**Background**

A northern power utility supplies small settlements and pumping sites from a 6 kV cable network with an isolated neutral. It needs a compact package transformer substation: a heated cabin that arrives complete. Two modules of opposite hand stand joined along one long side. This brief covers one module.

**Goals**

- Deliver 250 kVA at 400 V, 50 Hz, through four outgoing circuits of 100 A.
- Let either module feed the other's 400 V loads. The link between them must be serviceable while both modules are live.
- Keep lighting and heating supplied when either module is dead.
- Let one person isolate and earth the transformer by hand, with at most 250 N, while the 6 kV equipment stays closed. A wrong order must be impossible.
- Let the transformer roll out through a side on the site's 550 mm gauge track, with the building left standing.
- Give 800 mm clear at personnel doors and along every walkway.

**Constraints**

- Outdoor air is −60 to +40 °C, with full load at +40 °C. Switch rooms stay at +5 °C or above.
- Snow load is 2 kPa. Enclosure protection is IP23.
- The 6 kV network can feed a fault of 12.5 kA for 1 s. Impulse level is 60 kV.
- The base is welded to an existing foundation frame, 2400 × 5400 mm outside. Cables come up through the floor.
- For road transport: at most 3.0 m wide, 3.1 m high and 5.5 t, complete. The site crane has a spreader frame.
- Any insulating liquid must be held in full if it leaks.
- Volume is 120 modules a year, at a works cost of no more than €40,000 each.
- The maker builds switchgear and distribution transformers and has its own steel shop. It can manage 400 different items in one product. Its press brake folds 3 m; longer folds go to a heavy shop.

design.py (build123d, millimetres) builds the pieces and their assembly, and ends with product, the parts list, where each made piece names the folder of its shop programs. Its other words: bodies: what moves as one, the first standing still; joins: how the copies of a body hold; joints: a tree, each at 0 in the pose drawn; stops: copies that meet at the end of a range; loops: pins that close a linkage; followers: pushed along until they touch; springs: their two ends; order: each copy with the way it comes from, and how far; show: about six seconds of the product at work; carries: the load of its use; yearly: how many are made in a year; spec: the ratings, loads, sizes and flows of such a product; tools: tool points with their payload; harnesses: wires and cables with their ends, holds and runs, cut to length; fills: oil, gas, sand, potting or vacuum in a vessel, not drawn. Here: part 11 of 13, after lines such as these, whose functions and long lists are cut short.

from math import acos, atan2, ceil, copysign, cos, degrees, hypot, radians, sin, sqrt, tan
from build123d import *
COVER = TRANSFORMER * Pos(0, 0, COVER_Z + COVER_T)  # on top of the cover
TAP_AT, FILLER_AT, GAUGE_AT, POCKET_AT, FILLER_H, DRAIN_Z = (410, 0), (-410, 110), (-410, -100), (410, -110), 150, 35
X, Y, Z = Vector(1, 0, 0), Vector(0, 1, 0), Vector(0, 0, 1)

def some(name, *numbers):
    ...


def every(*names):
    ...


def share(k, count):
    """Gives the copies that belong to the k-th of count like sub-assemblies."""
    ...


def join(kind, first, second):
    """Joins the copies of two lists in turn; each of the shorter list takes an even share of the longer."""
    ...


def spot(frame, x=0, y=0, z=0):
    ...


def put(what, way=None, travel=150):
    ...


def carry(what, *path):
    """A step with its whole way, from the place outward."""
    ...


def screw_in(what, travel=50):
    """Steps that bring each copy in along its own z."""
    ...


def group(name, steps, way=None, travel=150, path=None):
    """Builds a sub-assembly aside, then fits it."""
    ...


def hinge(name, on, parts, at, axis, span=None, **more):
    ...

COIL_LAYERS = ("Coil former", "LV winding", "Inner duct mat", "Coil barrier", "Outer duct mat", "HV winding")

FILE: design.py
for inner, outer in zip(COIL_LAYERS, COIL_LAYERS[1:]):
    join("glue", inner, outer)  # the paper's resin is baked
PHASE_LEADS = every("Phase lead A", "Phase lead B", "Phase lead C")
join("weld", "LV winding", PHASE_LEADS)
join("weld", "LV winding", "Star bar")


def clamp_steps(k):
    """The upper LV clamp is lowered over the foils' bars."""
    mine, clamps = share(k, 2), share(k, 2)("Yoke clamp")
    return [put(mine("Clamp board"), Z if k else -Z), put(clamps[:1], Y), put(clamps[1:], Z if k else -Y), *screw_in(mine("Clamp bolt"), 200), *screw_in(mine("Clamp nut"))]


def coil_steps(k):
    (former, *layers), wedges = share(k, 3)(*COIL_LAYERS), [put(share(k, 3)("Coil wedge"), Z, 550)]
    return group(f"coil {k + 1}", [put([former]), *[put([layer], Z, 550) if "mat" in layer else {"put": [layer], "in_place": "wound"} for layer in layers]], Z, 550) + wedges


COVER_STEPS = [
    put("Tank cover"), put(every("Hanger", "Changer post"), -Z), put(every("Bushing stud", "Filler pipe", "Thermometer pocket", "Cover eye"), Z),
    put(every("HV seat ring", "LV seat ring"), Z), put("HV bushing", Z),
    carry(every("Bushing clamp")[:3], Z * 22, Y * 120), carry(every("Bushing clamp")[3:], Z * 22, -Y * 120),
    *[carry(every("Bushing nut")[k::4], Z * 16, Y * way) for k, way in enumerate((120, 120, -120, -120))],
    put("LV bushing", Z), put("LV bushing foot", -Z), put(every("HV stem", "LV stem"), -Z, 400), put(every("HV stem gasket", "LV stem gasket"), Z), put("HV stem cap", Z),
    *screw_in(every("HV stem nut", "LV stem nut"), 80), put(["Fitting gasket-1"], -Z), put(["Fitting gasket-2"], Z),
    put(every("Tap changer", "Tap knob"), -Z), put("Oil gauge", Z), *screw_in("Ring nut", 70), *screw_in(some("Hanger bolt", 3))]
ACTIVE_STEPS = [
    put(["Yoke-1"]), put("Limb", Z), *clamp_steps(0), put(every("End ring")[:3], Z, 550), *sum(map(coil_steps, range(3)), []),
    put(every("End ring")[3:], Z), put(["Yoke-2"], Z), *clamp_steps(1), put("Tie rod", Z, 700), *screw_in("Tie nut", 35), put("Star bar", -X, 900),
    *group("cover", COVER_STEPS, Z), put("Lead cleat", Y), carry(every("Hanger bolt")[:2], -Z * 30, -Y * 300), carry("Cleat bolt", -Z * 45, Y * 300),
    put(PHASE_LEADS, -Y), carry("Stem bolt", -Z * 28, X * 45, -Y * 300)]
TRANSFORMER_STEPS = [
    *group("transformer", [
        put("Tank floor"), put("Core seat", Z), put("Finned wall", Z), put(every("Tank end", "Drain end"), Z, 950), put("Tank rim", Z), put("Gasket stop", Z),
        put("Skid", -Z), put("Wheel fork", -Z), *screw_in(["Drain valve-1", "Earth boss-1"]), *screw_in(some("Earth screw", 1)), put("Rating plate", X), put("Wheel", -Z), *screw_in("Axle", 100), *screw_in("Axle nut", 30),
        put("Seat shim", Z, 1000), put("Cover gasket", Z), *group("active part", ACTIVE_STEPS, Z, 1000), *screw_in(every("Cover bolt", "Relief valve"))], X, 2000),
    put(["Wheel stop-1"], -X, 400), put(["Wheel stop-2"], X, 400), *screw_in("Stop bolt"), *screw_in("Chock bolt")]
hinge("tap switch", "frame", every("Tap knob"), spot(COVER, *TAP_AT, 10), Z, (-60, 60), holds_by=every("Tap changer", "Tap knob"))

# ---- hand drives and cabinet doors
FRONTS = every("Section front", "Incomer front", "Feeder front", "HV feeder front", "HV incomer front")
DRIVE_FRONTS, DOOR_FRONTS = ([FRONTS[k] for k in numbers] for numbers in ((0, 0, 3, 4, 3, 4), (0, 1, 2, 3, 4, 1)))
DOOR_FRONTS += every("Cabinet front")
join("weld", "Drive bracket", DRIVE_FRONTS)
join("weld", "Stop pin", "Drive bracket")
